We build finished garden machines for a large brand that sells through dealers and reopens our price every year. It now wants a robotic lawn mower with its charging dock and a protective roof, for owners of large, sloping gardens who want short, mulched grass without mowing. The mower works alone inside a boundary wire, goes home to charge or when it rains, and must stand in sun and rain for years. Owners set it at the machine, also while it is docked, and carry it by one handle.

It is a middle-priced product. Cost matters in every piece, and bought items should have more than one source. We expect 20,000 sets a year. Our shop moulds, presses, cuts, bends, turns, mills, welds, paints and assembles. Suppliers add castings, forgings, springs, drives, cells and electronics.

| Need | Target or limit |
|---|---|
| Lawn | 3,000 m², slopes to 40% |
| Cutting width | at least 250 mm |
| Cutting height | 20 to 60 mm, steps of 5 mm or finer, no tools |
| Blade power, system voltage | 185 W, 29 V |
| Mowing per charge; recharge | 2.5 h; 60 min |
| Mower | at most 850 x 600 x 300 mm, 15 kg |
| Complete set | at most 23 kg |
| Dock with roof, while charging | at most 1,000 x 700 mm, 480 mm high |
| Reaching the controls while docked | at most 20 N of effort, then both hands free |
| Carrying load on the handle | 130 N |
| Protection | IP24 |
| Safety | IEC 60335-2-107; blade stops within 2 s of a stop or lift |
| Existing mains unit | 36 V, 5 A, L-coded M12 plug |
| Existing boundary wire | up to 3.4 mm thick, T-coded M12 plug |

# The design

## What the lawn asks of pack and wheels

At the 15 kg limit, a 40% slope pulls back with 15 × 9.81 × 0.371 = 55 N. On wheels of 118 mm radius that is 55 × 0.118 / 2 = 3.2 N m each.

Eight cells in series give 8 × 3.6 = 28.8 V. With three in parallel the pack holds 28.8 × 6.75 = 194 Wh, or 78 W on average over 2.5 h. Two in parallel would leave only 52 W for blade and wheels together, so I take 24 cells.

At 0.45 m/s and 280 mm of cut, the mower sweeps 0.45 × 0.28 × 3,600 = 454 m²/h. One pass over 3,000 m² takes 6.6 h, so three runs.

## Two driven wheels, weight ahead of them

Two rear wheels drive and steer; two casters carry the nose. Four driven wheels would add two drives of about 0.98 kg each and bring the 13 kg mower to its limit, for torque that it doesn't need.

Each 40 W motor turns at 5,500 rpm through a 150:1 planetary gear: 36.7 rpm at the wheel. It gives 7 N m continuously and 11 N m at peak, and the gear is rated for 15 N m. A 6001 bearing stands 35 mm inside the wheel's middle. With three times half the mower's weight, the 12 mm shaft sees 220 × 35 / 170 = 45 MPa.

On a climb the nose wants to lift. The pack therefore lies 235 mm ahead of the axle, where its 1.08 kg of cells move the centre of mass forward by 1.08 × 235 / 13 = 20 mm. Between the wheels it would give nothing. I aim at 45% for margin.

## One rigid blade on a sliding motor

A belt would allow a smaller, faster motor, but needs a second spindle and a tensioner on a unit that moves up and down. A direct motor at 3,150 rpm gives 46 m/s at the tips; 185 W is then 0.56 N m.

Motor, blade and guard hang from a cup on two 8 mm rails. A knob turns a screw of 42 mm lead, so the whole 40 mm takes 343 degrees and the height can be read from the knob. A fine screw would need several turns and a separate scale. Raising 25 N with friction of 0.2 takes 25 × 26 × tan 25.7° = 0.31 N m. The detent adds about as much before its own friction, so the knob, 34 mm in radius, needs at least 18 N at its rim. This screw can run back, and the detent holds it. Its two halves are alike and come from one mould.

The guard's ribs stay 9 mm above the blade. I estimate that the tips rise by 4 mm at speed.

## A hood that feels

Contact strips at the front would miss side hits and lifting. Instead the whole hood stands on four close-wound springs. It sways 8 mm to a stop and lifts 10 mm, and two magnets in it move over Hall sensors inside the sealed chassis.

The handle rises 6 mm before it carries the mower, and two more magnets report this. Each side then bears 65 N on a ring of about 119 mm²: 0.5 MPa. A stop lever sits ahead of the knob, and two electrodes on the deck sense rain.

## Dock and roof share a tower

The mower drives in nose first, along the boundary wire under the plate's centre line. Sprung pins meet two plates 32 mm wide in its nose. Contacts on the ground would lie in wet clippings.

The docked mower is about 286 mm high. A fixed roof at the 480 mm limit would leave less than 195 mm for hands and for lifting out the console. A hinged roof can lie low and clear the controls completely. Roof and arms weigh about 2 kg: 2 × 9.81 × 0.36 = 7 N m, or 10 N at the free edge, 0.69 m out. Closed, this puts 3,500 / 36 = 97 N on each stop pin. The centre of mass lies about 20 degrees above the hinge's level, so after 88 degrees it is past upright and the roof stays open. But at 18 degrees past upright only 2 × 9.81 × 0.12 = 2.4 N m hold it, and a breeze can drop it on the owner's hands. A catch must lock it open, and opening has to stay within 20 N. Two steel bars under the plate take the overhang.

## Pieces and how they are made

At 20,000 sets a year, moulds and press tools pay for nearly all shapes.

| Pieces | Material | Process and what it asks |
|---|---|---|
| Hood, lid, roof, panels, bumpers, knob, console | ASA, for sun | moulded; draft, and 3.4° where mould halves shut on each other |
| Tub, dock plate, tower core, blade guard | PP | moulded; slides for side seats |
| Motor cup, driver disc, handle, drive flanges | PA6-GF30 | moulded; the flanges' bearing seats bored |
| Wheel rims, caster wheels | PP-GF30, steady in wet grass | moulded; rounded corners |
| Tyres | TPE | moulded over the rims |
| Battery box | PC-ABS V0 | moulded |
| Height screw | acetal | moulded; flank drawn straight out |
| Roof arms; supports, caster arms | S235; S355 | stamped, arms folded |
| Blade | C45 | stamped, hardened, ground |
| Pins, studs, plungers | stainless 304 or C10C | cold-headed; threads rolled or tapped |
| Rods, rails, shaft, roof feet | aluminium, stainless, S355 | sawn; simple ends |
| Keys; flat seals | silicone, EPDM; foam, EPDM | pressed; die-cut |

Bought: drives, cells, bearings, shaft seals, bellows, the hood's close-wound springs, sockets, display, screws and magnets. Bearings are common sizes, 6001 and 608.

## Leads that move and leads that part

The blade motor's two cables hang in a slack loop for 40 mm of travel. The leads of the stop switch and the rain electrodes have service loops, since both sit in the lid. The console's lead ends in a sealed M8 plug. The dock has one L-coded and one T-coded socket, so the plugs can't be swapped.

## Building and opening it

1. Fit casters, wheel drives, rails and the lower half of the screw to the tub.
2. Clamp the bellows, lower the motor cup through it, and add the upper half.
3. Fit boards and pack; close the lid on its foam seal with 14 screws.
4. Add knob, console, handle, guard, blade and wheels, then the hood on its mounts.
5. Build the tower, then supports, cover, arms and roof.

The blade comes off by a hand nut. The hood comes off by four screws from above, and wheel discs unsnap to show the wheel screw.

## Check against the brief

| Target | Verdict |
|---|---|
| 3,000 m² | to be tested; 6.6 h for one pass |
| 40% slope | torque met: 3.2 of 7 N m; grip and nose load to be tested |
| Cutting width | met: 280 mm, at least 250 asked |
| Cutting height | steps met: 15 settings, 2.9 mm apart; lowest cut missed: range 20 to 60 mm at rest, but the tips rise by an estimated 4 mm at speed, so the real cut, about 24 to 64 mm, is to be tested. Blade, disc and guard must sit lower under the cup by the measured rise, which costs ground clearance; whether the guard then still passes over the dock's edge is to be tested |
| 185 W | rating met, continuous power not shown: the motor is rated for it, and 0.561 N m is set as continuous torque: 0.561 × 330 = 185 W. At 0.5 N m it would give only 165 W. The motor's heat in its plastic cup, which opens only into the sealed chassis, has to be worked out, then tested |
| 29 V | met: 28.8 V nominal |
| 2.5 h | to be tested; allows 78 W on average |
| 60 min recharge | missed: 6.75 Ah / 4.5 A = 90 min, and longer because the current falls near full charge |
| Mower's size and mass | met: about 733 x 540 x 271 of 850 x 600 x 300 mm; 13 of 15 kg, estimated |
| Set's mass | met by estimate: 20.5 of 23 kg |
| Dock | met: 884 x 630 of 1,000 x 700 mm, 427 of 480 mm high |
| Reaching the controls | missed: hands free only with the catch. The roof opens with about 10 N and rests past upright, by estimate. The catch's place beside the hinge, its hold in wind and its release have to be worked out, with opening kept within 20 N; wind is then to be tested |
| Handle, 130 N | ring pressure low; whole path to be tested |
| IP24 and safety standard | to be tested |
| Years of sun and rain | not shown: the PP of dock plate and tower core and the PA6 of the handle need UV-stabilised grades; weathering to be tested |
| Mulching, going home | to be tested on the lawn |
| Blade stop, 2 s | to be tested; about 0.003 × 330 / 0.8 = 1.2 s at peak torque |
| Mains unit and wire | met: sockets match; the wire's channel is 4.4 mm wide and leaves a 3.4 mm wire about 1 mm of room. Since its sides lean, a channel of 3.4 mm would leave less than 0.1 mm |
| Cost; second sources | not costed; sources for drives and bellows to be confirmed |

The recharge time can't be cured in the charger alone: 194 Wh from a 180 W mains unit takes 65 min even without losses. To the buyer: may the set have a stronger mains unit, with charger and cells to match, or will more than 90 min do?

Of three more weak spots I accept only the dense main board; the other two stay open. The blade's rise leaves only 5 mm under the guard's ribs, and the driver disc is in its way sooner: the disc's rim lies 2.6 mm above the blade, which rises there by about 3.5 mm. Disc and ribs must stand higher over the blade, or the blade must be stiffer. The main board carries charger, controller and all motor bridges; it is dense, and any change to its layout is slow. The drive flanges take up water, and 0.1% of swelling widens their 28 mm bearing seats by 0.028 mm, the most that an N7 fit can grip. They need a metal ring or a plastic that takes up little water, then a wet test.

The model that follows still lacks the roof's catch, the lower blade, disc and guard with more room between them, bearing seats that stay tight when wet, and the UV-stabilised grades. All hold up its release.

design.py (build123d, millimetres) builds the pieces and their assembly, and ends with product, the parts list, where each made piece names the folder of its shop programs. Its other words: bodies: what moves as one, the first standing still; joins: how the copies of a body hold; joints: a tree, each at 0 in the pose drawn; stops: copies that meet at the end of a range; couples: gears, screws, belts and cables; followers: pushed along until they touch; springs: their two ends; cables: drawn only; order: each copy with the way it comes from, and how far; show: about six seconds of the product at work; slings: cloth or cord fast to two bodies; yearly: how many are made in a year; spec: the ratings, loads, sizes and flows of such a product; drives: what moves each axis; unit: two parts of one bought reducer or screw. Part 1 of 4:

FILE: design.py
"""Robotic lawn mower in its charging dock, under a hinged sun roof."""
import functools
import math

from build123d import *


SIDES = (1, -1)


def polar(radius, degrees, centre=(0, 0)):
    return centre[0] + radius * math.cos(math.radians(degrees)), centre[1] + radius * math.sin(math.radians(degrees))


def both(spots):
    """Places on the +x side, and their mirror images."""
    return [(s * x, *rest) for x, *rest in spots for s in (SIDES if x else (1,))]


def whole(half):
    """An outline from its +x half, which runs from front to rear."""
    return [*half, *((-x, *rest) for x, *rest in reversed(half) if x)]


def oblong(x0, x1, y0, y1, radius=0):
    return [(x0, y0, radius), (x1, y0, radius), (x1, y1, radius), (x0, y1, radius)]


def hexagon(flats, radius=0):
    return [(*polar(flats / math.sqrt(3), a), radius) for a in range(0, 360, 60)]


WALL = 3  # of all large mouldings
DRAFT = 0.02  # 1.15 degrees
SHUT_OFF = 0.06  # 3.4 degrees: the lean of windows and notches, at whose edges the mould's halves shut on each other
ROOT_R = 0.8  # at the roots of ribs and bosses; walls meet with half their thickness
SHELL_SCREW, SHELL_PILOT, SHELL_CLEAR, SHELL_BOSS = 4.2, 3.3, 4.6, 8.6  # thread-forming screws of the housings
BOARD_SCREW, BOARD_PILOT, BOARD_CLEAR, BOARD_BOSS = 2.9, 2.3, 3.2, 6.4
STRONG_SCREW, STRONG_PILOT, STRONG_BOSS = 4.8, 3.8, 10
NUT_M4, RING_T, RING_REACH = (4, 7, 3.2), 0.8, 10.5  # and the ring terminal under it
BOARD_T, KEY_STEM_Z = 1.6, 5.35  # a key's stem ends 0.3 over its switch
CLIP_GROOVE, CLIP_WIDTH = 7, 0.95  # DIN 6799
COLLAR_FLATS = 11  # a spanner holds hinge and caster pins while their lock nuts are tightened

# Dock: y = 0 at the plate's tower end
PLATE_HALF, PLATE_LENGTH, PLATE_H, PLATE_SEAM, PLATE_RAMP = 315, 884, 12, 523, 20
PEG_HOLES = {"front": (259, 56), "rear": (259, 830)}
PEG_D, PEG_RECESS_D, PEG_RECESS = 20, 46, 4
STUD_D, STUD_H, STUD_PITCH, STUD_ROW, STUD_FIRST = 5, 3, 15, 20, 173
PLATE_RIB_PITCH = 80
SEAM_TABS, SEAM_SCREW_Y, SEAM_SCREW = (-148, -68, 68, 148), PLATE_SEAM + 16, 3.5
WIRE_SLOT = (14, 36)
WIRE_CHANNEL, LEAD_CHANNEL = (4.4, 5), (9, 6.5)  # width and height, under the plate's centre line: the mower follows the wire in it onto the contacts
LEAD_HOLE_D, LEAD_HOLE_Y = 20, 116  # the mains unit's lead and the boundary wire come up here
CORE_PLINTH = [(40, 13, 120), (118, 45, 18), (123, 104, 4)]
CORE_COLUMN = [(40, 36, 120), (98, 62, 12), (98, 102, 4)]
PLINTH_TOP, CORE_TOP = 88, 216
CORE_FEET, CORE_FOOT_TOP = [(60, 35), (60, 113)], PLATE_H + 20
FOOT_W, FOOT_H, FOOT_Y, FOOT_SCREW = 20, 8, (24, 470), 4.5  # flat bars that take the roof's overhang to the ground
COVER_PIVOT, COVER_SEAT, COVER_PAD = (82, 73), 121, 123.5
CHEEK_GROOVE = (20, 63, 154, 1.5)  # width, foot, run-out, depth
COVER_SCALLOP = [(0, 188), (25, 189.5), (50, 194), (25, 197), (0, 198)]
COVER_PROFILE = [(0, 0, 33, 0), (15, 105, 34, 0), (32, 175, 32, 0), (46, 212, 28, 2), (68, 242, 17, 7), (102, 260, 6, 7), (150, 278, 0, 6), (230, 306, 0, 6)]  # y, z; how far the sides fall back and down
COVER_HALF, COVER_LEAN, COVER_EDGE = 129, 0.062, 8
COVER_RIM = [(-20, 2), (42, 48, 30), (102, 64, 3), (107.5, 160, 60), (128, 200, 50), (168, 226, 10), (174, 262, 6), (200, 268, 4), (204, 330)]  # its upright edge leans by the shut-off angle
TOWER_PANEL = [(0, 77), (34, 83), (62, 107), (77, 145), (84, 182), (45, 184), (0, 185)]
TOWER_LENS = [(0, 87), (20, 91), (34, 103), (41, 119), (0, 119)]
GATE_ROOM = (6, 0.7)  # width and depth of the room that the bed of a panel, lens or badge leaves for the stub of its gate
TOWER_KEY_AT, TOWER_KEY_D = (0, 102), 23
KEY_ROD, KEY_HUB_Z, DOCK_LAMP, LIGHT_PIPE_TOP = (4, 28), 251, (-20, 107), 258.5
CONTACT_X, CONTACT_Z = 84, 179
CONTACT_SLEEVE_END, CONTACT_TIP, CONTACT_TRAVEL, CONTACT_PIN = 209, 217, 3, 123.6
CONTACT_FLATS, CONTACT_ACCESS = (8, 6), 16  # a spanner holds the pin while its lead is screwed on through a window
SUPPORT_X, SUPPORT_T = 105, 3
SUPPORT_SCREWS, ROD_D, ROD_THREAD = [(86, 112), (87, 196)], 10, 16  # into two tie rods through the core
DOCK_BOX, DOCK_BOX_RIM, DOCK_BOX_SCREWS = oblong(-66, 66, 80, 142, 8), CORE_TOP + 17, [(76, 86)]
DOCK_LID_Z, DOCK_LID_SCREWS = DOCK_BOX_RIM + 1, [(36, 76.5), (69.5, 111), (36, 145.5)]
DOCK_BOARD, DOCK_BOARD_Z, DOCK_BOARD_SCREWS = (-61, 61, 97, 137), CORE_TOP + 6, [(12, 108), (55, 131)]
DOCK_SOCKETS, SOCKET_PINS = both([(42, 114)]), both([(2.7, 0)])  # mains unit and boundary wire: they face down behind the core
CHARGE_PLUG, CHARGE_LEADS = 22, [(29, 90), (15, 90)]
FOAM_SEAL = (3, 1.5)  # width and thickness

# Roof, in the dock's frame
ROOF_PLAN = [(0, 217), (65, 215), (122, 208), (131, 199), (132, 154), (136, 150), (160, 150), (168, 155), (205, 203), (243, 262), (271, 316), (294, 368),
             (294, 435), (291, 500), (283, 607), (272, 690), (259, 765), (246, 822), (235, 835), (180, 851), (125, 862), (65, 870), (0, 873)]
ROOF_CORNERS = (2, 3, 4, 5, 6, 7, 11, 17, 18)
ROOF_RIDGE, ROOF_TOP, ROOF_CROWN = 368, 417, 28
ROOF_FRONT = [(130, 84, 96, 0), (190, 86, 98, 0), (235, 88, 102, 1), (300, 99, 117, 8), (ROOF_RIDGE, 112, 135, 16)]  # y; the channel's floor, edge and depth
ROOF_WAIST = [(ROOF_RIDGE, 112, 135, 16, 301, 304, 0), (434, 110, 131, 15.5, 242, 250, 5), (500, 106, 126, 14, 183, 196, 10)]  # the same, then the side step's edge, foot and depth
ROOF_REAR = [ROOF_WAIST[-1], (600, 99, 115, 10, 165, 177, 8), (700, 90, 103, 5, 147, 157, 5), (800, 80, 90, 1, 128, 136, 2), (890, 71, 79, 0, 112, 118, 0)]
ROOF_RIM = [(121, 210), (262, 291, 400), (ROOF_RIDGE, 340, 30), (600, 348, 3000), (900, 343)]
NOTCH_RIM, NOTCH_SIDE_RIM, NOTCH_HALF = [(165, 250), (180, 296), (197.5, 296), (235, 306)], [(140, 205), (172, 259, 6), (212, 263)], 126
SLIT_Y, SLIT_WIDTH, SLIT_Z = (187.3, 197.7), 1.4, (240, 279, 295)  # the slits' outer edges and width at the top; their foot, the tip of the tongue between them, their top
SLIT_FLANK = [(aside, z, SHUT_OFF * (SLIT_Z[2] - z)) for aside, z in ((0, SLIT_Z[0]), (0, SLIT_Z[2]), (SLIT_WIDTH, SLIT_Z[2]), (SLIT_WIDTH, SLIT_Z[1]))]
NOTCH_SLITS = [(y - way * (aside + (lean if aside else -lean)), z) for y, way in zip(SLIT_Y[::-1], SIDES) for aside, z, lean in SLIT_FLANK[::way]]  # they widen downward
BADGE_HALF, BADGE_Y = 61, (418, 475)
ROOF_GATE, GATE_HOLE = (0, 456), 7  # the sprue is drilled out under the badge
LOOP_AT, LOOP_SLOT, LOOP_H = (-238, 401), (4.4, 46), 27
HINGE_Y, HINGE_Z, ROOF_OPEN = 185, 250, 88
STOP_REACH, STOP_ANGLE, HINGE_PIN_D, BUSH_D, BUSH_L = 36, -5, 8, 10, 5.5
ARM_X, ARM_T = 116, 3
HINGE_PLAY = 0.3
HINGE_COLLAR, HINGE_GROOVE = ARM_X - 1 - HINGE_PLAY - SUPPORT_X - SUPPORT_T, BUSH_L + 2 * HINGE_PLAY
ARM_TAB, CROSS_ROD = 24, (230, 290)
ARM_SCREWS = [(141, 300, 360), (141, 350, 384), (141, 520, 392)]

# Mower: its own frame lies on the ground under the drive axle, with the nose toward -y
PARKED = (0, 579, PLATE_H + STUD_H)
HOOD_PLAN = [(0, -446), (86, -426), (150, -389), (208, -321), (239, -248), (257, -165), (267, -80), (270, 0), (265, 80), (251, 162), (203, 226), (140, 269), (75, 280), (0, 284)]
HOOD_CORNERS = (9, 11)
HOOD_BELT = [157, 158, 160, 164, 169, 173, 178, 187, 197, 203, 166, 132, 128, 127]
HOOD_CREASE = [(0, -408, 182), (70, -389, 185), (121, -353, 187), (169, -296, 190), (201, -233, 194), (221, -160, 199), (224, -80, 214), (214, 0, 256), (200, 80, 266), (190, 160, 246), (164, 166, 244), (126, 174, 243), (68, 183, 241), (0, 186, 240)]
HOOD_BROW = [(0, -375, 222), (55, -360, 226), (97, -333, 232), (140, -281, 240), (171, -222, 250), (190, -155, 262), (192, -80, 280), (180, 0, 300), (165, 80, 305), (158, 140, 290), (138, 146, 288), (108, 152, 287), (58, 158, 286), (0, 160, 286)]
HOOD_DOME = [(-460, 170, 80), (-400, 196, 82), (-330, 220, 80), (-250, 241, 75), (-170, 258, 62), (-80, 269, 30), (0, 270, 15), (80, 260, 15), (170, 236, 16), (300, 182, 16)]  # y; height in the middle; fall at 290 to the side
FENDER = [(273, 0, 129, 129), (257, 0, 147, 143), (160, -12, 200, 160)]  # x; the middle, half length and half height of its arch
ARCH_Z, ARCH_R = 121, 128
HOOD_RIM = [(-470, 107), (0, 107), (120, 119), (186, 132, 40), (262, 106, 40), (320, 104.5)]
HOOD_OPENING = [(0, -62), (16, -58), (32, -38), (56, 6), (100, 92), (137, 182), (137, 215), (132, 250), (70, 262), (0, 265)]
OPENING_CORNERS, OPENING_LIP = (5, 7), 13
TOP_PANEL = [(0, -384), (46, -378), (80, -358), (113, -300), (146, -228), (184, -134), (199, -34), (198, 50), (146, 82), (137, 80), (100, 16), (60, -54), (30, -88), (0, -97)]
PANEL_CORNERS, PANEL_T = (7, 8, 9), 2.5
PANEL_SCOOP, SCOOP_SIZE = (160, -30), (26, 58, 4.5)  # a hollow in each wing: half width, half length and depth
PANEL_SCREWS = [(42, -356), (108, -258), (170, -105), (170, 44), (62, -82)]
BED_DRAIN = 5  # at the lowest point of the top panel's bed, under the stub of the panel's gate
HOOD_GATE = (0, -124)  # the sprue is drilled out under the top panel
MOUNTS = {"front": (153, -252, 210), "rear": (170, 104, 232)}  # the seats of the hood's screws
BUMPER_FOOT, BUMPER_KNEE, BUMPER_LEAN = 47, 100, 8
BUMPER_POSTS = {"front": [(38, -414, 146), (214, -245, 160), (235, -160, 164)], "rear": [(212, 170, 186), (152, 228, 144)]}
BUMPER_NOTCHES = [(42, -434, 13), (120, -401, 31), (182, -346, 50), (221, -274, 67), (243, -196, 78)]  # and which way the rim faces
CONTACT_WINDOW, CONTACT_FLARE, CONTACT_WIDTH = (CONTACT_X - 16, CONTACT_X + 13, 147, -387), 0.4, 32  # sides, sill and rear edge; the inner side opens toward the tower, and steers the nose onto the pins
HOOD_MAGNETS, MAGNET_Z, MAGNET = [(34, -335)], 163, (10, 5)

# Drive wheels, along their axle from the outer face of the tyre
WHEEL_R, WHEEL_X, WHEEL_WIDTH, WHEEL_LUGS, LUG_H = 118, 257, 40, 20, 4
RIM_R, RIM_FACE_R, DISC_R = 111, 93, 92
WHEEL_SHAFT_D, WHEEL_FLATS, WHEEL_PLAY = 12, 10, 0.16  # the shaft ends in a hexagon, which has this room in the rim's socket
WHEEL_HUB = (-38, -12)
DISC_PROFILE = [(0, -1), (56, -1), (70, -4.5), (84, 0.5), (90, 1.5), (DISC_R, 0)]
DISC_SWIRL = [(-8, -30), (22, -26), (42, 4), (36, 42), (6, 62), (-18, 48), (-27, 6)]
DISC_SKIRT_R, DISC_SKIRT_END, RIM_WEB = 88, -6.5, -18
DISC_ARMS, DISC_ARM_WIDTH, DISC_BARB = range(0, 360, 90), 12, 0.9  # snap arms, which catch behind the rim's web

# Chassis: all of it is hidden but the deck
TUB_PLAN = [(100, -352, 14), (142, -314, 18), (142, -282, 14), (116, -262, 16), (116, -165, 30), (184, -72, 16), (184, 56, 12), (138, 80, 16), (138, 172, 14), (116, 196, 14)]
TUB_FLOOR, TUB_WAIST, TUB_NOSE, TUB_FLANGE, TUB_RIM = 70, 88, 104, 153, 156
BLADE_AT, WELL_R, WELL_TOP, GUARD_ROOM_R = (0, -100), 68, 125, 155
LID_SCREWS = [(40, -364), (154, -304), (128, -190), (196, -52), (196, 49), (150, 150), (60, 208)]
CASTER_AT, CASTER_TOP = (117, -294), 134
DRIVE_PAD_X, DRIVE_SCREWS = 196, [(y, z) for y in (-31, 31) for z in (-20, 20)]
RAIL_AT, RAIL_D, RAIL_FOOT, RAIL_TOP, RAIL_PLAY = (42, -24), 8, 91, 226, 0.4
RAIL_TIP, RAIL_MOUTH = (3, 8), 204  # a rail's point finds the funnel in the lid from 4 aside
CAM_AT, CAM_PEDESTAL, DETENT_R = (0, 40), 113, 19
BATTERY_Y, BATTERY_EARS, BATTERY_SEAT = -235, (50, 44), 180  # so far ahead that the nose stays down on a 45% slope
BATTERY_SCREWS = [(BATTERY_EARS[0], BATTERY_Y + s * BATTERY_EARS[1]) for s in SIDES]
MAIN_BOARD, MAIN_BOARD_Z, MAIN_BOARD_SCREWS = [(56, 76, 4), (56, 8, 3), (126, 8, 3), (126, 168, 3), (108, 185, 3)], 160, [(118, 42), (66, 68), (118, 160), (22, 162)]
SENSOR_BOARD, SENSOR_BOARD_Z, SENSOR_BOARD_SCREWS = (-74, 74, -344, -306), 140, [(50, -314), (12, -314)]
MOUNT_FLOOR, MOUNT_SCREW, MOUNT_TURN, HOOD_LIFT, HOOD_BUMP = 129, 24, {"front": 45, "rear": 30}, 10, 8
MOUNT_THREAD, MOUNT_PITCH, PLUNGER_D = 10, 1.5, 12.2
SPRING_FOOT, SPRING_TOP, SPRING_GRIP = -4, 44, 8  # 32 of the spring are free to bend
STUD_COLLAR, STUD_FLATS, STUD_POCKET = (14, 5), 11, 4
BELLOWS_WALL, CUP_CUFF, TUB_CUFF, CUFF_L = 1.2, 94, 103.9, 7
MOUNT_EARS = [[(110, -280), (146, -296), (182, -274, 8), (172, -236, 14), (136, -223, 8), (110, -222)], [(130, 60), (191, 58), (191, 120, 10), (165, 136, 10), (130, 136)]]
MOUNT_RIBS = {"front": [(114, -252), (128, -276)], "rear": [(136, 104), (155, 68)]}  # from each cup to the tub's wall
HANDLE_SCREWS, HANDLE_GUSSETS, HANDLE_TOP = [(96, 221)], (83, 109), 181
HANDLE_LIFT, HANDLE_SLEEVE = 6, (8, 5, TUB_FLANGE - MOUNT_FLOOR)  # the handle rises before the mower does, and that stops the blade
HANDLE_MAGNETS, HANDLE_MAGNET, HANDLE_SENSORS = [(105, 202)], (10, 10), [(105, 180)]
HANDLE_MAGNET_Z, MAGNET_WALL = TUB_RIM + WALL + 1, 2.3  # the magnets stand over the lid's rim, close to their sensors
HANDLE_PLAN = [(0, 215, 300), (84, 210, 30), (130, 203, 5), (130, 226, 10), (76, 241, 100), (0, 244, 300)]
LID_HUMP, LID_HUMP_TOP = [(90, -314, 14), (111, -294, 20), (111, -120, 20), (134, -70, 20), (134, 170, 12), (114, 192, 12)], 184
LID_PACK, LID_PACK_TOP = [(96, -294, 8), (96, -150, 8)], 194
LID_TUNNEL, LID_TUNNEL_TOP = [(64, -176, 40), (64, 30, 12)], 218
DECK_PLAN, DECK_Z, DECK_KNEE, DECK_SLOPE = [(24, -114, 10), (132, 118, 20), (132, 169, 12), (113, 190, 12)], 240, 74, 17
DECK = Plane((0, DECK_KNEE, DECK_Z), x_dir=(1, 0, 0), z_dir=(0, *polar(1, 90 - DECK_SLOPE)))
CONSOLE_PLAN = [(-82, 9, 22), (-46, 9, 22), (-32, 21, 22), (80, 21, 16), (113, 92, 16), (52, 118, 100), (-52, 118, 100), (-113, 92, 16)]
BAY_DEPTH, BAY_MAGNETS = 18, [(78, 72)]
LEAD_POCKET, POCKET_FLOOR, BAY_LEAD = (-56, 56, 96, 164), 194, (44, 104)
MOUND_TOP, LID_RIBS = 249, [(0,), (60,)]
NAME_PLATE = [(44, 50, 3), (68, 50, 3), (79, 70, 3), (44, 70, 3)]  # a shallow bed beside the knob
STOP_PIVOT, STOP_SPRING, STOP_SWITCH, STOP_TILT, STOP_TRAVEL = (-90, 248.5), (0, -11), (0, -26), 2.5, 3
RAIN_PINS, PLATE_SCREW_Y, VENT_AT = [(-54, 44), (-54, 55)], -334, (88, -100)
FRONT_PLUGS = {"left wheel": 76, "right wheel": -76, "charge": 100, "sensors": -102}  # along the front edge of the main board's wings
TOP_PLUGS = {"battery": (44, 86), "thermistor": (60, 99), "stop": (22, 86), "rain": (0, 84), "blade Hall": (-22, 86), "blade": (-44, 86), "console": (0, 154)}
SENSOR_PLUG = -31

# Wheel drives, along the axle from the mower's middle
GEAR_RATIO, GEAR_D, GEAR_FLANGE_D, GEAR_BOLTS_R = 150, 42, 52, 22
GEAR_FACE, GEAR_BACK, MOTOR_BACK = DRIVE_PAD_X + 1, 128, 68
WHEEL_BEARING_X, WHEEL_SEAL_X = GEAR_FACE + 1, GEAR_FACE + 11
WHEEL_SEAT = (27.98, 9.2, 0.5)  # bored to 28 N7 for a 6001 bearing: diameter, depth and chamfer
DRIVE_FLANGE, DRIVE_FLANGE_T, FLANGE_COLLAR = oblong(-38, 38, -31, 31, 8), 4, 7.6
GEAR_BOLTS = [polar(GEAR_BOLTS_R, a) for a in (0, 90, 180, 270)]
WHEEL_MOTOR_D, WHEEL_MOTOR_BOLTS = 40, [polar(23.2, a) for a in (90, 210, 330)]
# Casters
CASTER_R, CASTER_TRAIL, CASTER_HALF, CASTER_T, CASTER_COLLAR = 42.5, 25, 15, 3, 4
CASTER_ARM_TOP = TUB_NOSE - CASTER_COLLAR
CASTER_PIN_D, CASTER_TAIL, CASTER_CLIP = 7.97, 14, CASTER_COLLAR + 2 * CASTER_HALF + 0.35
CASTER_LEG_X = CASTER_HALF + CASTER_COLLAR

# Mowing unit: z = 0 is the cutting height
CUT_HEIGHT, CUT_TRAVEL, CUT_STEPS = 40, 20, 15
BLADE_LENGTH, BLADE_WIDTH, BLADE_T, BLADE_CRANK = 280, 44, 2, 12
BLADE_KNEES, BLADE_LUG_R, BLADE_BEND_R, BLADE_EDGE, BLADE_BEVEL = (48, 72), 32, 5, 88, 25
BLADE_TIP = round(math.sqrt(BLADE_LENGTH ** 2 - BLADE_WIDTH ** 2) / 2, 1)
BLADE_HOLES = [(0, 10.2), (BLADE_LUG_R, 6.3), (-BLADE_LUG_R, 6.3)]
DRIVER_Z, DRIVER_R, TAB_LIFT = BLADE_CRANK + BLADE_T, 128, 1.2
HUB_FLATS, HUB_Z, HUB_SCREW_Z = 19, (DRIVER_Z + WALL, 35), 31
CUP_FLOOR, CUP_TOP, CUP_R = 37, 125, 48
BELLOWS_FOOT = CUP_FLOOR + 1.5 * WALL  # on the cup's wall, above its rounded edge
BLADE_MOTOR_D, BLADE_MOTOR_L = 63, 72
MOTOR_BOLTS, GUARD_SCREWS = [polar(22.5, a) for a in (45, 135, 225, 315)], [polar(38.5, a) for a in (90, 210, 330)]
GUARD_R, GUARD_TOP = 145, 25
GUARD_GAPS, GUARD_GAP, GUARD_FIN = range(-150, -29, 15), 20, 152
GUARD_RIB = [(56, 19.5), (80, 12.5), (131, 11)]  # its lower edge, over disc and blade
GUIDE_Z, FOLLOWER_Z = (83, 141), CUP_TOP - 1.5
# Height screw: two like halves with a helical slot between them
CAM_R, CAM_LEAD, CAM_SLOT, CAM_SHAFT = 28, 42, 6.5, 8
CAM_MIDDLE = CUT_HEIGHT + FOLLOWER_Z + 0.15  # the pin lies on the lower flank
CAM_BASE = CAM_MIDDLE - 23.3
CAM_FOOT = CAM_BASE - 11
KNOB_TURN = 360 * CUT_TRAVEL / CAM_LEAD
DETENT_HOLE, DETENT_BALL = 4.2, 6
BALL_Z = CAM_BASE - WALL - math.sqrt(DETENT_BALL ** 2 - DETENT_HOLE ** 2) / 2
KNOB_R, KNOB_Z = 34, (MOUND_TOP + 1, 270)
SHAFT_Z = (CAM_FOOT + 1, KNOB_Z[1] - 4)

# Stop button and console; the console's z = 0 is the deck's slope
STOP_PLAN, STOP_Z = [(12, -51, 9), (42, -1, 5)], (DECK_Z + 3.9, 262)
STOP_TONGUE, STOP_TONGUE_TOP, STOP_PIN = (-11, 11, -108, -44), 253.5, (4, 32)  # the button's lever, under the hood
STOP_PUSHER, STOP_FOOT = 251, -43
CONSOLE_SPLIT, CONSOLE_TOP, CONSOLE_WALL = -8, 4, 2.2
CONSOLE_BOARD_Z, CONSOLE_RIM = -10.6, CONSOLE_SPLIT - 1
KEY_FOOT = CONSOLE_BOARD_Z + BOARD_T - 0.4  # the board squeezes the keys by 0.4
CONSOLE_SCREWS = [(-96, 88), (96, 88), (-28, 33), (50, 33), (0, 109)]
SCREEN, SCREEN_WINDOW = (-40, 44, 43, 99), (-35, 39, 47, 96)
PAD_AT, PAD_D, PAD_SWITCHES = (-63, 35), 38, [polar(10, a) for a in (0, 90, 180, 270)]
CONSOLE_LEAD, PAD_TAB, BAY_MAGNET = (0, 50), (3, 25), (12, 3)
KEYS, KEY_SIDE = [(72, 40), (62, 82), (-58, 84)], 16
KEY_FILM = [(-40, 30, 3), (56, 30, 3), (58, 56, 4), (76, 58, 4), (86, 94, 6), (40, 109, 100), (-36, 109, 100), (-76, 100, 6), (-72, 62, 3), (-42, 56, 10)]
# Battery: 8 in series, 3 in parallel
CELL_PITCH, CELL_ROWS, CELL_COLUMNS, CELL_L, STRIP_T = 20, 3, 8, 65, 0.2
CELLS = [((k - (CELL_COLUMNS - 1) / 2) * CELL_PITCH, (j - 1) * CELL_PITCH) for k in range(CELL_COLUMNS) for j in range(CELL_ROWS)]
BOX_WALL, BOX_FOOT, BOX_RIM = 2.2, TUB_NOSE + WALL + 0.5, BATTERY_SEAT + WALL
CELL_FOOT = BOX_FOOT + BOX_WALL + STRIP_T
CELL_PLAN, BATTERY_LEAD_X = oblong(-82, 82, -32, 32, 6), 68
STRIPS, TAP_Y = [(k - 3) * CELL_PITCH for k in range(CELL_COLUMNS - 1)], 26.4
PAD_PLAN, PAD_T = oblong(-62, 62, -24, 24, 4), 3

# Coil springs: wire, outside, active coils, free length, fitted length
SPRINGS = {"contact": (0.7, 8, 24, 125, CONTACT_TIP - 17 - 101), "lift": (1, 19.6, 3, 28, TUB_FLANGE - MOUNT_FLOOR - 3), "stop": (0.8, 11, 5, 24, STOP_Z[1] - 2.4 - DECK_Z),
           "detent": (0.8, 6, 10, 26, BALL_Z - math.sqrt(DETENT_BALL ** 2 - 4.4 ** 2) / 2 - CAM_PEDESTAL)}


# ---------------------------------------------------------------- bodies that the pieces are built from

def between(rows, at):
    """The values of a table at this first value, on straight lines between its rows."""
    a, b = next((pair for pair in zip(rows, rows[1:]) if at <= pair[1][0]), rows[-2:])
    return [u + (v - u) * (at - a[0]) / (b[0] - a[0]) for u, v in zip(a[1:], b[1:])]


def grown(points, grow):
    """The corners (x, y) of an anticlockwise outline, moved outward."""
    spots, out = [Vector(p[0], p[1]) for p in points], []
    for a, p, b in zip(spots[-1:] + spots, spots, spots[1:] + spots[:1]):
        m, n = ((v - u).normalized().cross(Vector(0, 0, 1)) for u, v in ((a, p), (p, b)))
        q = p + (m + n) * (grow / (1 + m.dot(n)))
        out.append((q.X, q.Y))
    return out


def outline(points, z=0, grow=0):
    """A closed outline through corners (x, y, radius), anticlockwise."""
    spots, corners = [Vector(x, y, z) for x, y in grown(points, grow)], []
    for a, p, b, given in zip(spots[-1:] + spots, spots, spots[1:] + spots[:1], points):
        u, v = (a - p).normalized(), (b - p).normalized()
        if len(given) < 3 or not given[2]:
            corners.append((p,))
            continue
        radius, half = max(given[2] + math.copysign(1, v.cross(u).Z) * grow, 0.4), math.acos(u.dot(v)) / 2
        corners.append((p + u * (radius / math.tan(half)), p + (u + v).normalized() * (radius / math.sin(half) - radius), p + v * (radius / math.tan(half))))
    edges = []
    for corner, following in zip(corners, corners[1:] + corners[:1]):
        edges += [Edge.make_three_point_arc(*corner)] if len(corner) > 1 else []
        edges.append(Edge.make_line(corner[-1], following[0]))
    return Wire(edges)


def prism(points, z0, z1, grow=0, draft=0, on=Plane.XY):
    """An outline from z0 to z1; it narrows by the draft on its way from z0."""
    if not draft:
        return on * Solid.extrude(Face(outline(points, z0, grow)), (0, 0, z1 - z0))
    return on * Solid.make_loft([outline(points, z0, grow), outline(points, z1, grow - draft * abs(z1 - z0))], ruled=True)


def brick(x0, x1, y0, y1, z0, z1):
    return Solid.make_box(abs(x1 - x0), abs(y1 - y0), abs(z1 - z0), Plane((min(x0, x1), min(y0, y1), min(z0, z1))))


def turned(profile, at=(0, 0), on=Plane.XY):
    """A profile (radius, z), or (radius, z, rounding), turned about an upright axis."""
    face = Face(Plane.XZ * outline(profile) if any(p[2:] for p in profile) else Wire.make_polygon([(r, 0, z) for r, z in profile]))
    return on * Solid.revolve(face, 360, Axis.Z).translate((at[0], at[1], 0))


def peg(d, z0, z1, at=(0, 0), draft=0, on=Plane.XY):
    """A round of diameter d at z0, which narrows by the draft on its way to z1."""
    return turned([(0, z0), (d / 2, z0), (d / 2 - draft * abs(z1 - z0), z1), (0, z1)], at, on)


def tube(d, bore, z0, z1, at=(0, 0), on=Plane.XY):
    return turned([(bore / 2, z0), (d / 2, z0), (d / 2, z1), (bore / 2, z1)], at, on)


def pilot(d, mouth, bottom, at=(0, 0), on=Plane.XY):
    """A cored hole for a thread-forming screw, with its lead-in."""
    way = math.copysign(1, bottom - mouth)
    return turned([(0, mouth - way * 0.2), (d / 2 + 0.6, mouth - way * 0.2), (d / 2 + 0.04, mouth + way * 0.6), (d / 2 - 0.005 * abs(bottom - mouth) * 2, bottom), (0, bottom)], at, on)


def boss(d, hole, mouth, root, at):
    """A screw boss that is cored to its root."""
    return less(peg(d, mouth, root, at, -0.01), pilot(hole, mouth, root + 1, at))


def rib(a, b, z0, z1, thick=2, draft=0.012):
    """A rib from a to b, rooted at z0."""
    along = (Vector(*b) - Vector(*a))
    frame = Plane((*a, 0), x_dir=along, z_dir=(0, 0, 1))
    return prism(oblong(0, along.length, -thick / 2, thick / 2), z0, z1, 0, draft, frame)


def ring(half, hard, like=None):
    """A closed curve, alike on both sides, through points (x, y, z) from its front middle to its rear middle; hard: the points that are corners."""
    points, guide = (whole(h) for h in (half, like or half))
    count = len(points)
    breaks, edges = sorted({*hard, *((count - k) % count for k in hard)}), []
    for a, b in zip(breaks, breaks[1:] + [breaks[0] + count]):
        run, steps = [points[k % count] for k in range(a, b + 1)], [0]
        for k in range(a, b):
            steps.append(steps[-1] + math.dist(guide[k % count][:2], guide[(k + 1) % count][:2]))
        edges.append(Edge.make_line(*run) if len(run) == 2 else Edge.make_spline(run, parameters=steps))
    return Wire(edges)


def level(half, grow, z):
    """The +x half of a plan, moved outward, at a height or on a surface z(x, y)."""
    return [(x if p[0] else 0, y, z(x, y) if callable(z) else z) for (x, y), p in zip(grown(whole(half), grow), half)]


def stack(half, hard, *levels):
    """A body with a curved plan, ruled through levels (grow, z)."""
    return Solid.make_loft([ring(level(half, grow, z), hard, half) for grow, z in levels], ruled=True)


def across(profile, x0=-400, x1=400):
    """A side view (y, z, radius), anticlockwise, carried across from x0 to x1."""
    return prism(profile, x0, x1, on=Plane.YZ)


def facing(side):
    """A frame whose z points out to one side; its x is y on the +x side, and its y is up."""
    return Plane((0, 0, 0), x_dir=(0, side, 0), z_dir=(side, 0, 0))


def mirrored(shape, side):
    return shape if side > 0 else shape.mirror(Plane.YZ)


def one(shapes):
    """The largest solid that a boolean leaves."""
    return max(Compound(shapes).solids() if isinstance(shapes, list) else shapes.solids(), key=lambda s: s.volume)


def less(shape, *tools):
    return one(shape.cut(*tools))


def common(shape, tool):
    return one(shape.intersect(tool))


def united(shape, *others):
    return one(shape.fuse(*others))


def lies_at(edge, *heights):
    return any(all(abs((edge @ u).Z - z) < 0.01 for u in (0, 0.3, 1)) for z in heights)


def eased(body, radius, z):
    """A body whose edges at this height are rounded."""
    return body.fillet(radius, [edge for edge in body.edges() if lies_at(edge, z)])


def creases(body, least, most):
    """The edges over which the skin turns by so many degrees: outside corners count up, inside corners down."""
    sides = {}
    for face in body.faces():
        for edge in face.edges():
            sides.setdefault(edge, []).append(face.normal_at(edge @ 0.5))
    return [edge for edge, (m, *others) in sides.items() for n in others if least < math.degrees(math.atan2(m.cross(n).dot(edge % 0.5), m.dot(n))) < most]


def inside_corners(body):
    return creases(body, -143, -37)


def coved(body, radius, *heights):
    """A body whose inside corners at these heights are rounded; without heights, all of them."""
    body = one(body)
    return body.fillet(radius, [edge for edge in inside_corners(body) if not heights or lies_at(edge, *heights)])


def rooted(feature, z, radius=ROOT_R):
    """A rib or boss that stands on a wall at this height, with its root rounded."""
    box, reach = feature.bounding_box(), radius + 0.2
    into = math.copysign(1, z - box.center().Z)
    return coved(united(feature, brick(box.min.X - reach, box.max.X + reach, box.min.Y - reach, box.max.Y + reach, z, z + into)), radius, z)


def grooved_tip(r, groove, end):
    """The profile of a pin's end, from the groove for its clip on."""
    return [(r, groove), (CLIP_GROOVE / 2, groove), (CLIP_GROOVE / 2, groove + CLIP_WIDTH), (r, groove + CLIP_WIDTH), (r, end - 0.5), (r - 0.5, end), (0, end)]


def collar_flats(high):
    """All outside the hexagon of a pin's collar."""
    return less(peg(2 * COLLAR_FLATS, 0, high), prism(hexagon(COLLAR_FLATS), -1, high + 1))


def bare_board(shape, screws):
    with BuildPart() as board:
        add(prism(shape, 0, BOARD_T))
        add([peg(BOARD_CLEAR, -1, 3, at) for at in screws], mode=Mode.SUBTRACT)
    return board.part


def inner_plan(plan, inset):
    """An outline with round corners, inside another."""
    return [(x, y, r - inset) for (x, y), (_, _, r) in zip(grown(plan, -inset), plan)]


def foam_seal(plan):
    """Closed-cell foam, 1.5 thick, squeezed to 1."""
    width, thick = FOAM_SEAL
    return solid_piece(prism(plan, 0, thick), prism(inner_plan(plan, width), -1, thick + 1))


def solid_piece(shape, *holes):
    with BuildPart() as piece:
        add(shape)
        if holes:
            add(list(holes), mode=Mode.SUBTRACT)
    return piece.part


AHEAD = Plane((0, 0, 0), x_dir=(-1, 0, 0), z_dir=(0, 1, 0))  # z along y; its y is up


# ---------------------------------------------------------------- dock

def plate_body(which, inset=0):
    """One section of the plate; with an inset, the room under it."""
    y0, y1 = (0, PLATE_SEAM - 0.5) if which == "front" else (PLATE_SEAM + 0.5, PLATE_LENGTH)
    ends, radii = ((4, 0.6), (10, 2)) if which == "front" else ((0.6, 7), (2, 10))
    levels = []
    for z in (-1 if inset else 0, PLATE_H - inset):
        side, (front, rear) = PLATE_HALF - (PLATE_RAMP * z + inset * math.hypot(PLATE_RAMP, PLATE_H)) / PLATE_H, ((e * z + inset * math.hypot(e, PLATE_H)) / PLATE_H for e in ends)
        levels.append(outline([(-side, y0 + front, radii[0]), (side, y0 + front, radii[0]), (side, y1 - rear, radii[1]), (-side, y1 - rear, radii[1])], z))
    hollows = [peg(PEG_RECESS_D + 2 * inset, PLATE_H + 1, PLATE_H - PEG_RECESS - inset, at, 0.3) for at in both([PEG_HOLES[which]])]
    if which == "front":
        hollows.append(prism(oblong(-WIRE_SLOT[0] / 2, WIRE_SLOT[0] / 2, -20, WIRE_SLOT[1], 4), PLATE_H + 1, -2, inset + 0.6, 0.05))
    return less(Solid.make_loft(levels, ruled=True), *hollows)


def studs(which):
    """Staggered studs, which give the wheels their grip, on the flat and down its ramps."""
    y0, y1 = (STUD_FIRST, PLATE_SEAM - 6) if which == "front" else (PLATE_SEAM + 6, PLATE_LENGTH - 10)
    flat, spots = PLATE_HALF - PLATE_RAMP - STUD_D, []
    for row, y in enumerate(range(STUD_FIRST, PLATE_LENGTH, STUD_ROW)):
        if y0 <= y <= y1:
            line = [(k + row % 2 / 2) * STUD_PITCH for k in range(int(flat / STUD_PITCH - row % 2 / 2) + 1)]
            spots += [(x, y, PLATE_H) for x in line if math.dist((x, y), PEG_HOLES[which]) > PEG_RECESS_D / 2 + STUD_D and (x < 200 or y > 235)]
            spots += [(PLATE_HALF - PLATE_RAMP / 2, y, PLATE_H / 2)] if y > 270 else []
    stud, low = peg(STUD_D, -0.5, STUD_H, (0, 0), 0.15), peg(STUD_D - 1, -1.7, STUD_H - 0.4, (0, 0), 0.1)
    return [(stud if at[2] == PLATE_H else low).moved(Location(at)) for at in both(spots)]


def plate_ribs(which):
    y0, y1 = (2, PLATE_SEAM - 2) if which == "front" else (PLATE_SEAM + 2, PLATE_LENGTH - 8)
    top, half = PLATE_H - 1, PLATE_HALF - PLATE_RAMP
    ribs = [rib((x, y0 + (3.5 if which == "front" else 0.5)), (x, y1), top, 0) for x, in both([((k + 0.5) * PLATE_RIB_PITCH - 12,) for k in range(3)] + [(232,)])]
    return ribs + [rib((-half, y), (half, y), top, 0) for y in range(9, PLATE_LENGTH, PLATE_RIB_PITCH) if y0 + 30 < y < y1 - 20 and abs(y - PEG_HOLES[which][1]) > 28]


def wire_channels(which, grow=0):
    """Notches in ribs and walls: wide from the slot to the hole behind the tower, and from there on for the boundary wire alone."""
    runs = {"front": [(LEAD_CHANNEL, WIRE_SLOT[1] - 6, LEAD_HOLE_Y), (WIRE_CHANNEL, LEAD_HOLE_Y + 1, PLATE_SEAM + 1)], "rear": [(WIRE_CHANNEL, PLATE_SEAM - 1, PLATE_LENGTH + 1)]}
    return [prism(oblong(-width / 2, width / 2, y0, y1), -1, high + grow, grow + 0.2, SHUT_OFF) for (width, high), y0, y1 in runs[which]]


def tab_notches(grow=0):
    """The rear section lies on the front one's tabs."""
    return [prism(oblong(x - 14.4, x + 14.4, PLATE_SEAM - 2, PLATE_SEAM + 6 if grow else SEAM_SCREW_Y + 11), -1, WALL + grow, grow + 0.15, SHUT_OFF) for x in SEAM_TABS]


def make_front_plate():
    with BuildPart() as plate:
        add(plate_body("front"))
        add(plate_body("front", WALL), mode=Mode.SUBTRACT)
        add(plate_ribs("front"))
        add([peg(PEG_D + 6, PLATE_H - PEG_RECESS - 1, 0, at, DRAFT) for at in both([PEG_HOLES["front"]])])
        add([peg(PEG_D + 0.5, PLATE_H, -1, at, 0.04) for at in both([PEG_HOLES["front"]])], mode=Mode.SUBTRACT)
        add([prism(oblong(x - 14, x + 14, PLATE_SEAM - 2.5, SEAM_SCREW_Y + 10, 1), 0, WALL, 0, DRAFT) for x in SEAM_TABS])  # tabs under the rear section
        add([turned([(0, -1), (3.6, -1), (3.6, 0.1), (2, 1.7), (2, 4), (0, 4)], (x, SEAM_SCREW_Y)) for x in SEAM_TABS], mode=Mode.SUBTRACT)
        add([peg(14, PLATE_H - 1, FOOT_H, at, DRAFT) for at in both(CORE_FEET)])
        add([prism(oblong(x - FOOT_W / 2, x + FOOT_W / 2, *FOOT_Y), FOOT_H, -1, 0.4, -DRAFT) for x, _ in both(CORE_FEET[:1])], mode=Mode.SUBTRACT)
        add([peg(FOOT_SCREW + 0.7, 6, PLATE_H + 1, at) for at in both(CORE_FEET)], mode=Mode.SUBTRACT)
        add([*wire_channels("front"), peg(LEAD_HOLE_D, 0, PLATE_H + 1, (0, LEAD_HOLE_Y))], mode=Mode.SUBTRACT)
        add(studs("front"))
    return plate.part


def make_rear_plate():
    with BuildPart() as plate:
        add(plate_body("rear"))
        add(plate_body("rear", WALL), mode=Mode.SUBTRACT)
        add(plate_ribs("rear"))
        add([peg(PEG_D + 6, PLATE_H - PEG_RECESS - 1, 0, at, DRAFT) for at in both([PEG_HOLES["rear"]])])
        add([peg(PEG_D + 0.5, PLATE_H, -1, at, 0.04) for at in both([PEG_HOLES["rear"]])], mode=Mode.SUBTRACT)
        add([peg(SHELL_BOSS, PLATE_H - 1, WALL, (x, SEAM_SCREW_Y), DRAFT) for x in SEAM_TABS])
        add(tab_notches(), mode=Mode.SUBTRACT)
        add([pilot(0.78 * SEAM_SCREW, WALL, PLATE_H - 1.3, (x, SEAM_SCREW_Y)) for x in SEAM_TABS], mode=Mode.SUBTRACT)
        add(wire_channels("rear"), mode=Mode.SUBTRACT)
        add(studs("rear"))
    return plate.part


def make_roof_foot():
    """Along y; its countersinks are underneath."""
    hole = FOOT_SCREW / 2 + 0.25
    with BuildPart() as foot:
        add(brick(-FOOT_W / 2, FOOT_W / 2, *FOOT_Y, 0, FOOT_H))
        add([turned([(0, -1), (FOOT_SCREW + 1.2, -1), (hole, FOOT_SCREW + 0.2 - hole), (hole, FOOT_H + 1), (0, FOOT_H + 1)], (0, y)) for _, y in CORE_FEET], mode=Mode.SUBTRACT)
    return foot.part


def core_body(inset=0):
    """The tower's core: a plinth that fills the cover's foot, and a column."""
    base = PLATE_H - bool(inset)
    top = [(x - 5.5, y + (15 if y < 90 else -2), r) for x, y, r in CORE_PLINTH]
    plinth = Solid.make_loft([outline(whole(CORE_PLINTH), base, -inset), outline(whole(top), PLINTH_TOP - inset, -inset)], ruled=True)
    head = [(x - 3, y + back, r) for (x, y, r), back in zip(CORE_COLUMN, (21, 13, -3))]
    foot = [(x, y - (y > 90), r) for x, y, r in CORE_COLUMN]
    column = Solid.make_loft([outline(whole(foot), PLINTH_TOP - 10, -inset), outline(whole(head), CORE_TOP - inset, -inset)], ruled=True)
    grooves = [mirrored(prism(oblong(111, 140, COVER_PIVOT[0] - 9, COVER_PIVOT[0] + 9, 2), 0, PLINTH_TOP + 5, inset, -DRAFT), s) for s in SIDES]
    wells = [prism(oblong(x - 6, x + 6, 0, y + 5, 3), CORE_FOOT_TOP - inset, PLINTH_TOP + 1, inset, -0.012) for x, y in both(CORE_FEET[:1])]
    return less(united(plinth, column), *grooves, *wells)


def make_tower_core(drilled=True):
    with BuildPart() as core:
        add(core_body())
        for s in SIDES:
            add([peg(ROD_D + 5, 90, SUPPORT_X, (s * y, z), DRAFT, facing(s)) for y, z in SUPPORT_SCREWS])
            add(peg(13, 105, COVER_SEAT, (s * COVER_PIVOT[0], COVER_PIVOT[1]), DRAFT, facing(s)))
            add(peg(16, 97.5, CONTACT_SLEEVE_END, (s * CONTACT_X, CONTACT_Z), 0.01, AHEAD))  # sleeves of the charging pins
        add(core_body(WALL), mode=Mode.SUBTRACT)
        add([peg(2.1 * FOOT_SCREW, CORE_FOOT_TOP - 1, PLATE_H, at, 0.012) for at in both(CORE_FEET[:1])])
        for x, y in both(CORE_FEET[1:]):
            add([prism(oblong(x - 8, x + 8, 102, y + 7, 1), PLATE_H, PLATE_H + WALL, 0, DRAFT), peg(2.15 * FOOT_SCREW, PLATE_H + 1, PLATE_H + 17, (x, y), DRAFT)])
        add([pilot(0.8 * FOOT_SCREW, PLATE_H, PLATE_H + deep, at) for spot, deep in zip(CORE_FEET, (17.6, 15)) for at in both([spot])], mode=Mode.SUBTRACT)
        add([peg(SHELL_BOSS, CORE_TOP - 1, CORE_TOP - 13, at, 0.012) for at in both(DOCK_BOX_SCREWS)])
        add([pilot(SHELL_PILOT, CORE_TOP, CORE_TOP - 11, at) for at in both(DOCK_BOX_SCREWS)], mode=Mode.SUBTRACT)
        add([peg(11.6, CORE_TOP - 5, CORE_TOP + 1, at) for at in CHARGE_LEADS], mode=Mode.SUBTRACT)  # ways for the charging leads
        for s in SIDES:
            add([peg(ROD_D + 0.1, 88, SUPPORT_X + 1, (s * y, z), 0, facing(s)) for y, z in SUPPORT_SCREWS], mode=Mode.SUBTRACT)
            add(pilot(5, COVER_SEAT, 102, (s * COVER_PIVOT[0], COVER_PIVOT[1]), facing(s)), mode=Mode.SUBTRACT)
            add(turned([(0, 90), (3.1, 90), (3.1, 101), (4.2, 101), (5.2, CONTACT_SLEEVE_END + 1), (0, CONTACT_SLEEVE_END + 1)], (s * CONTACT_X, CONTACT_Z), AHEAD), mode=Mode.SUBTRACT)
            if drilled:
                add(peg(CONTACT_ACCESS, 55, 83, (s * CONTACT_X, CONTACT_Z), 0, AHEAD), mode=Mode.SUBTRACT)
    return core.part


@functools.cache
def cover_body(inset=0):
    """The cover's bowed front and top, between two leaning cheeks."""
    sections = []
    for x in (-140, -70, 0, 70, 140):
        bow = (x / 110) ** 2
        line = [(y + back * bow, z - down * bow) for y, z, back, down in COVER_PROFILE]
        line = grown([(300, line[-1][1] + 25), *line[::-1], (line[0][0] - 10, -80), (300, -80)], -inset)[1:-2]
        bowed = Edge.make_spline([(x, y, z) for y, z in line], parameters=[0, 85, 136, 175, 213, 253, 325, 430])
        sections.append(Wire([bowed, *Wire.make_polygon([(x, *line[-1]), (x, line[-1][0], -20), (x, 260, -20), (x, 260, line[0][1]), (x, *line[0])], close=False).edges()]))
    half = [COVER_HALF - inset - COVER_LEAN * z for z in (-30, 340)]
    body = common(Solid.make_loft(sections), prism([(-half[0], -30), (half[0], -30), (half[1], 340), (-half[1], 340)], -20, 280, on=AHEAD))
    return body.fillet(COVER_EDGE - inset, body.edges().sort_by(SortBy.LENGTH)[-2:])


def cover_opening(grow=0):
    """What lies under and behind the cover's rim."""
    return prism([(-20, -40), (320, -40), (320, 330), *COVER_RIM[::-1]], -200, 200, grow, on=Plane.YZ)


def tower_panel_plan(grow):
    return stack(TOWER_PANEL, (4,), (grow - 0.6, 225), (grow + 0.6, 310))


def tower_lens_plan(grow):
    return stack(TOWER_LENS, (3,), (grow - 0.4, 225), (grow + 0.4, 290))


def cheek_groove(side):
    """It sinks the cover's screw, and runs out upward."""
    width, foot, end, depth = CHEEK_GROOVE
    floors = [(foot, COVER_HALF - COVER_LEAN * foot - depth, width / 2), (end, COVER_HALF - COVER_LEAN * end + 0.1, width / 2 + 1)]
    groove = Solid.make_loft([outline(oblong(x, 140, COVER_PIVOT[0] - half, COVER_PIVOT[0] + half), z) for z, x, half in floors], ruled=True)
    return mirrored(less(groove, peg(15, 120, COVER_PAD, COVER_PIVOT, 0.1, facing(1))), side)


def gate_room(rear, z0, z1):
    """In the middle of a bed's rear edge."""
    width, deep = GATE_ROOM
    return prism(oblong(-width / 2, width / 2, rear - 4, rear + deep, 1), z0, z1, 0, -DRAFT)


def make_tower_cover():
    with BuildPart() as cover:
        add(cover_body())
        add([cheek_groove(s) for s in SIDES] + [less(stack(COVER_SCALLOP, (2,), (-0.2, 280), (0.3, 310)), cover_body(1))], mode=Mode.SUBTRACT)
        add(cover_body(WALL).translate((0, 0, -0.2)), mode=Mode.SUBTRACT)
        add(cover_opening(), mode=Mode.SUBTRACT)
        add(less(united(tower_panel_plan(0.3), gate_room(TOWER_PANEL[-1][1] + 0.6, 285, 295)), cover_body(1.4)), mode=Mode.SUBTRACT)  # the panel's bed
        add([peg(TOWER_KEY_D - 5, 230, 280, TOWER_KEY_AT, -DRAFT), peg(8, 245, 280, DOCK_LAMP, -DRAFT)], mode=Mode.SUBTRACT)  # under the key, and the lamp's window
        add([peg(6.8, 110, 135, (s * COVER_PIVOT[0], COVER_PIVOT[1]), 0, facing(s)) for s in SIDES], mode=Mode.SUBTRACT)
    return cover.part

def make_tower_panel():
    with BuildPart() as panel:
        add(tower_panel_plan(0))
        add(cover_body(-0.2), mode=Mode.INTERSECT)
        add(cover_body(1.3), mode=Mode.SUBTRACT)
        add([tower_lens_plan(0.3), gate_room(TOWER_LENS[-1][1] + 0.3, 262, 272)], mode=Mode.SUBTRACT)
    return panel.part


def make_tower_lens():
    """Smoked; the light pipe ends under it."""
    with BuildPart() as lens:
        add(tower_lens_plan(0))
        add(cover_body(-0.4), mode=Mode.INTERSECT)
        add([cover_body(1.3), peg(TOWER_KEY_D + 0.6, 240, 275, TOWER_KEY_AT)], mode=Mode.SUBTRACT)
    return lens.part


KEY_ROD_FOOT = DOCK_BOARD_Z + BOARD_T + KEY_STEM_Z


def make_tower_key():
    """A rubber diaphragm over the cover's hole; its hub grips a steel rod, which stands over the board's switch."""
    d, length = KEY_ROD
    with BuildPart() as key:
        add(peg(TOWER_KEY_D, 225, 275, TOWER_KEY_AT))
        add(cover_body(-0.8), mode=Mode.INTERSECT)
        add(less(cover_body(1.3), peg(d + 3.6, KEY_HUB_Z, 275, TOWER_KEY_AT, -DRAFT)), mode=Mode.SUBTRACT)
        add(peg(d - 0.2, KEY_HUB_Z - 1, KEY_ROD_FOOT + length, TOWER_KEY_AT), mode=Mode.SUBTRACT)
    return key.part


def make_dock_box():
    """It keeps the weather off the board; its posts stop the lid when the seal is squeezed by a third."""
    floor = CORE_TOP + WALL
    with BuildPart() as box:
        add(prism(DOCK_BOX, DOCK_BOX_RIM, CORE_TOP, 0, -0.012))
        add([mirrored(prism(oblong(x - 23, x + 7, y - 11, y + 11, 8), CORE_TOP, floor), s) for x, y in DOCK_BOX_SCREWS for s in SIDES])
        add([peg(9, CORE_TOP, floor, at) for at in both(DOCK_LID_SCREWS)])
        add([peg(BOARD_BOSS - 0.4, DOCK_LID_Z, floor, at, -0.012) for at in both(DOCK_LID_SCREWS)])
        add([rib(at, (at[0] * 0.9, at[1]) if abs(at[0]) > DOCK_BOX[1][0] else (at[0], at[1] + math.copysign(6, DOCK_BOARD[2] - at[1])), floor, DOCK_BOX_RIM - 1) for at in both(DOCK_LID_SCREWS)])
        add(eased(prism(DOCK_BOX, DOCK_BOX_RIM + 0.1, floor, -WALL, 0.012), WALL / 2, floor), mode=Mode.SUBTRACT)
        add([peg(13.2, floor, floor + 2, at, -DRAFT) for at in CHARGE_LEADS], mode=Mode.SUBTRACT)  # seats of the grommets
        add([peg(BOARD_BOSS, start, end, at, DRAFT) for at in both(DOCK_BOARD_SCREWS) for start, end in ((floor - 1, DOCK_BOARD_Z), (CORE_TOP + 1, CORE_TOP - 4.5))])
        add([pilot(BOARD_PILOT, top, top - 8.8, at) for spots, top in ((DOCK_BOARD_SCREWS, DOCK_BOARD_Z), (DOCK_LID_SCREWS, DOCK_LID_Z)) for at in both(spots)], mode=Mode.SUBTRACT)
        add([peg(d, CORE_TOP - 1, floor + 1, at) for spots, d in ((both(DOCK_BOX_SCREWS), SHELL_CLEAR), (DOCK_SOCKETS, 12.2), (CHARGE_LEADS, 9)) for at in spots], mode=Mode.SUBTRACT)
    return box.part


def make_dock_seal():
    return foam_seal(DOCK_BOX)


def make_dock_lid():
    """Clear: a light pipe leads the board's lamp up to the lens, and a funnelled tube guides the key's rod."""
    top, r, mouth = DOCK_LID_Z + WALL, KEY_ROD[0] / 2, KEY_HUB_Z - 3
    with BuildPart() as lid:
        add(united(prism(DOCK_BOX, DOCK_LID_Z, top, 0.2), *(peg(9, DOCK_LID_Z, top, at) for at in both(DOCK_LID_SCREWS))))
        add([peg(4.6, DOCK_LID_Z + 1, end, DOCK_LAMP, 0.012) for end in (DOCK_BOARD_Z + 4, LIGHT_PIPE_TOP)] + [peg(9.4, top - 1, mouth, TOWER_KEY_AT, 0.012)])
        add(turned([(0, DOCK_LID_Z - 1), (r + 0.1, DOCK_LID_Z - 1), (r + 0.22, mouth - 3), (r + 1.8, mouth + 0.1), (0, mouth + 0.1)], TOWER_KEY_AT), mode=Mode.SUBTRACT)
        add([peg(BOARD_CLEAR, DOCK_LID_Z - 1, top + 1, at) for at in both(DOCK_LID_SCREWS)], mode=Mode.SUBTRACT)
        add(prism(oblong(CHARGE_PLUG - 8, CHARGE_PLUG + 8, DOCK_BOARD[2] - 4, DOCK_BOARD[2] + 18, 2), DOCK_LID_Z - 1, DOCK_LID_Z + 1.2, 0, 0.1), mode=Mode.SUBTRACT)  # room for the charging plug's latch
    return lid.part


def make_dock_socket():
    """Sealed board socket M12 x 1, IEC 61076-2; z = 0 is under its flange, which stands between the box's floor and the board."""
    body = turned([(0, -6), (4.2, -6), (4.2, -16), (5.5, -16), (6, -15.5), (6, 0), (8, 0), (8, WALL), (0, WALL)])
    return solid_piece(united(body, *(peg(1.3, -13, WALL + BOARD_T + 1, at) for at in SOCKET_PINS)))


def make_dock_board():
    return solid_piece(bare_board(oblong(*DOCK_BOARD, 2), both(DOCK_BOARD_SCREWS)), *(peg(1.4, -1, 3, (x + aside, y)) for x, y in DOCK_SOCKETS for aside, _ in SOCKET_PINS))


def tapped_hole(d, drill, mouth, way, deep):
    """A blind thread along z, with the drill's run-on and point."""
    return turned([(r, mouth + way * z) for r, z in ((0, -1), (d / 2, -1), (d / 2, deep), (drill / 2, deep), (drill / 2, deep + 3), (0, deep + 3 + 0.3 * drill))])


CONTACT_PROFILE = [(0, -CONTACT_PIN), (2.8, -CONTACT_PIN), (3, 0.2 - CONTACT_PIN), (3, -17), (4.9, -17), (4.9, -1.4), (3.5, 0), (0, 0)]


def make_charging_pin():
    """Along z from its tip; its tail is tapped for the lead's screw."""
    flats, length = CONTACT_FLATS
    with BuildPart() as pin:
        add(turned(CONTACT_PROFILE))
        add([less(peg(12, -length, 1), prism(hexagon(flats), -length - 1, 2)), tapped_hole(4, 3.3, -CONTACT_PIN, 1, 8)], mode=Mode.SUBTRACT)
    return pin.part


# ---------------------------------------------------------------- roof

def roof_height(x, y):
    """The roof's top without its channel and side steps."""
    run = y - ROOF_RIDGE
    return ROOF_TOP - ROOF_CROWN * (x / 297) ** 2 + (0.385 * run - 0.00055 * run ** 2 if run < 0 else 0.045 * run - 0.0002 * run ** 2)


def step_depth(x, foot, depth):
    return depth * max(300 - x, 0) / max(300 - foot, 1)


def roof_edge(x, y):
    """The roof's top along its outline."""
    if y <= ROOF_RIDGE:
        return roof_height(x, y)
    edge, foot, depth = between(ROOF_WAIST + ROOF_REAR[1:], y)[3:]
    return roof_height(x, y) - (step_depth(x, foot, depth) if x > foot else 0)


def roof_section(drop, y, floor, brim, sunk, edge=301, foot=304, depth=0):
    def at(x, down=0):
        return x, y, roof_height(x, y) - down - drop
    runs = [[at(floor, sunk), at(brim)], [at(brim), at((brim + edge) / 2), at(edge)], [at(edge), at(foot, depth)],
            [at(foot, depth), at((foot + 330) / 2, depth * (300 - (foot + 330) / 2) / max(300 - foot, 30)), at(330, -depth * 30 / max(300 - foot, 30))]]
    runs.append([runs[-1][-1], (330, y, 150)])
    runs = [[at(-floor, sunk), at(0, sunk), at(floor, sunk)], *runs, [(330, y, 150), (-330, y, 150)], *([(-x, y, z) for x, _, z in run[::-1]] for run in runs[::-1])]
    return Wire([Edge.make_line(*run) if len(run) == 2 else Edge.make_spline(run, parameters=[0, 1, 2]) for run in runs])


@functools.cache
def roof_top(drop=0):
    """All under the roof's top: three lofts that meet in the ridge and at the side steps' knee."""
    joints = (ROOF_RIDGE, ROOF_REAR[0][0])
    lofts = [Solid.make_loft([roof_section(drop, *row) for row in rows]) for rows in (ROOF_FRONT, ROOF_WAIST, ROOF_REAR)]
    return Solid(Shell([f for loft in lofts for f in loft.faces() if not any(all(abs(v.Y - y) < 0.01 for v in f.vertices()) for y in joints)])).fix()


@functools.cache
def roof_body(inset=0):
    skirt = stack(ROOF_PLAN, ROOF_CORNERS, (3.6 - inset, 200), (-inset, lambda x, y: roof_edge(x, y) - 4.5 - inset * 0.6),
                  (-5.5 - inset * 0.6, lambda x, y: roof_edge(x, y) + 1.5 - inset * 1.1), (-5.5 - inset * 0.6, 440))
    return common(skirt, roof_top(inset * 1.1))


def roof_opening(lift=0):
    """What lies under the skirt's rim, and the slits in the sides of its notch."""
    skirt, sides, notch = (across([(rim[0][0], 100), (rim[-1][0], 100), *((y, z + lift, *r) for y, z, *r in rim[::-1])], -half, half) for rim, half in ((ROOF_RIM, 400), (NOTCH_SIDE_RIM, 139), (NOTCH_RIM, 139)))
    jambs = prism(oblong(-NOTCH_HALF, NOTCH_HALF, 150, 250), 310, 200, lift - 2.5, -SHUT_OFF)
    return [skirt, sides, common(notch, jambs), *(mirrored(prism(NOTCH_SLITS, NOTCH_HALF - 3, 137, lift, on=Plane.YZ), s) for s in SIDES)]


def badge_plan(grow):
    return prism(oblong(-BADGE_HALF, BADGE_HALF, *BADGE_Y, 4), 385, 415, grow - 0.3, -DRAFT)


def loop_slot(grow):
    return oblong(LOOP_AT[0] - LOOP_SLOT[0] / 2 - grow, LOOP_AT[0] + LOOP_SLOT[0] / 2 + grow, LOOP_AT[1] - LOOP_SLOT[1] / 2 - grow, LOOP_AT[1] + LOOP_SLOT[1] / 2 + grow)
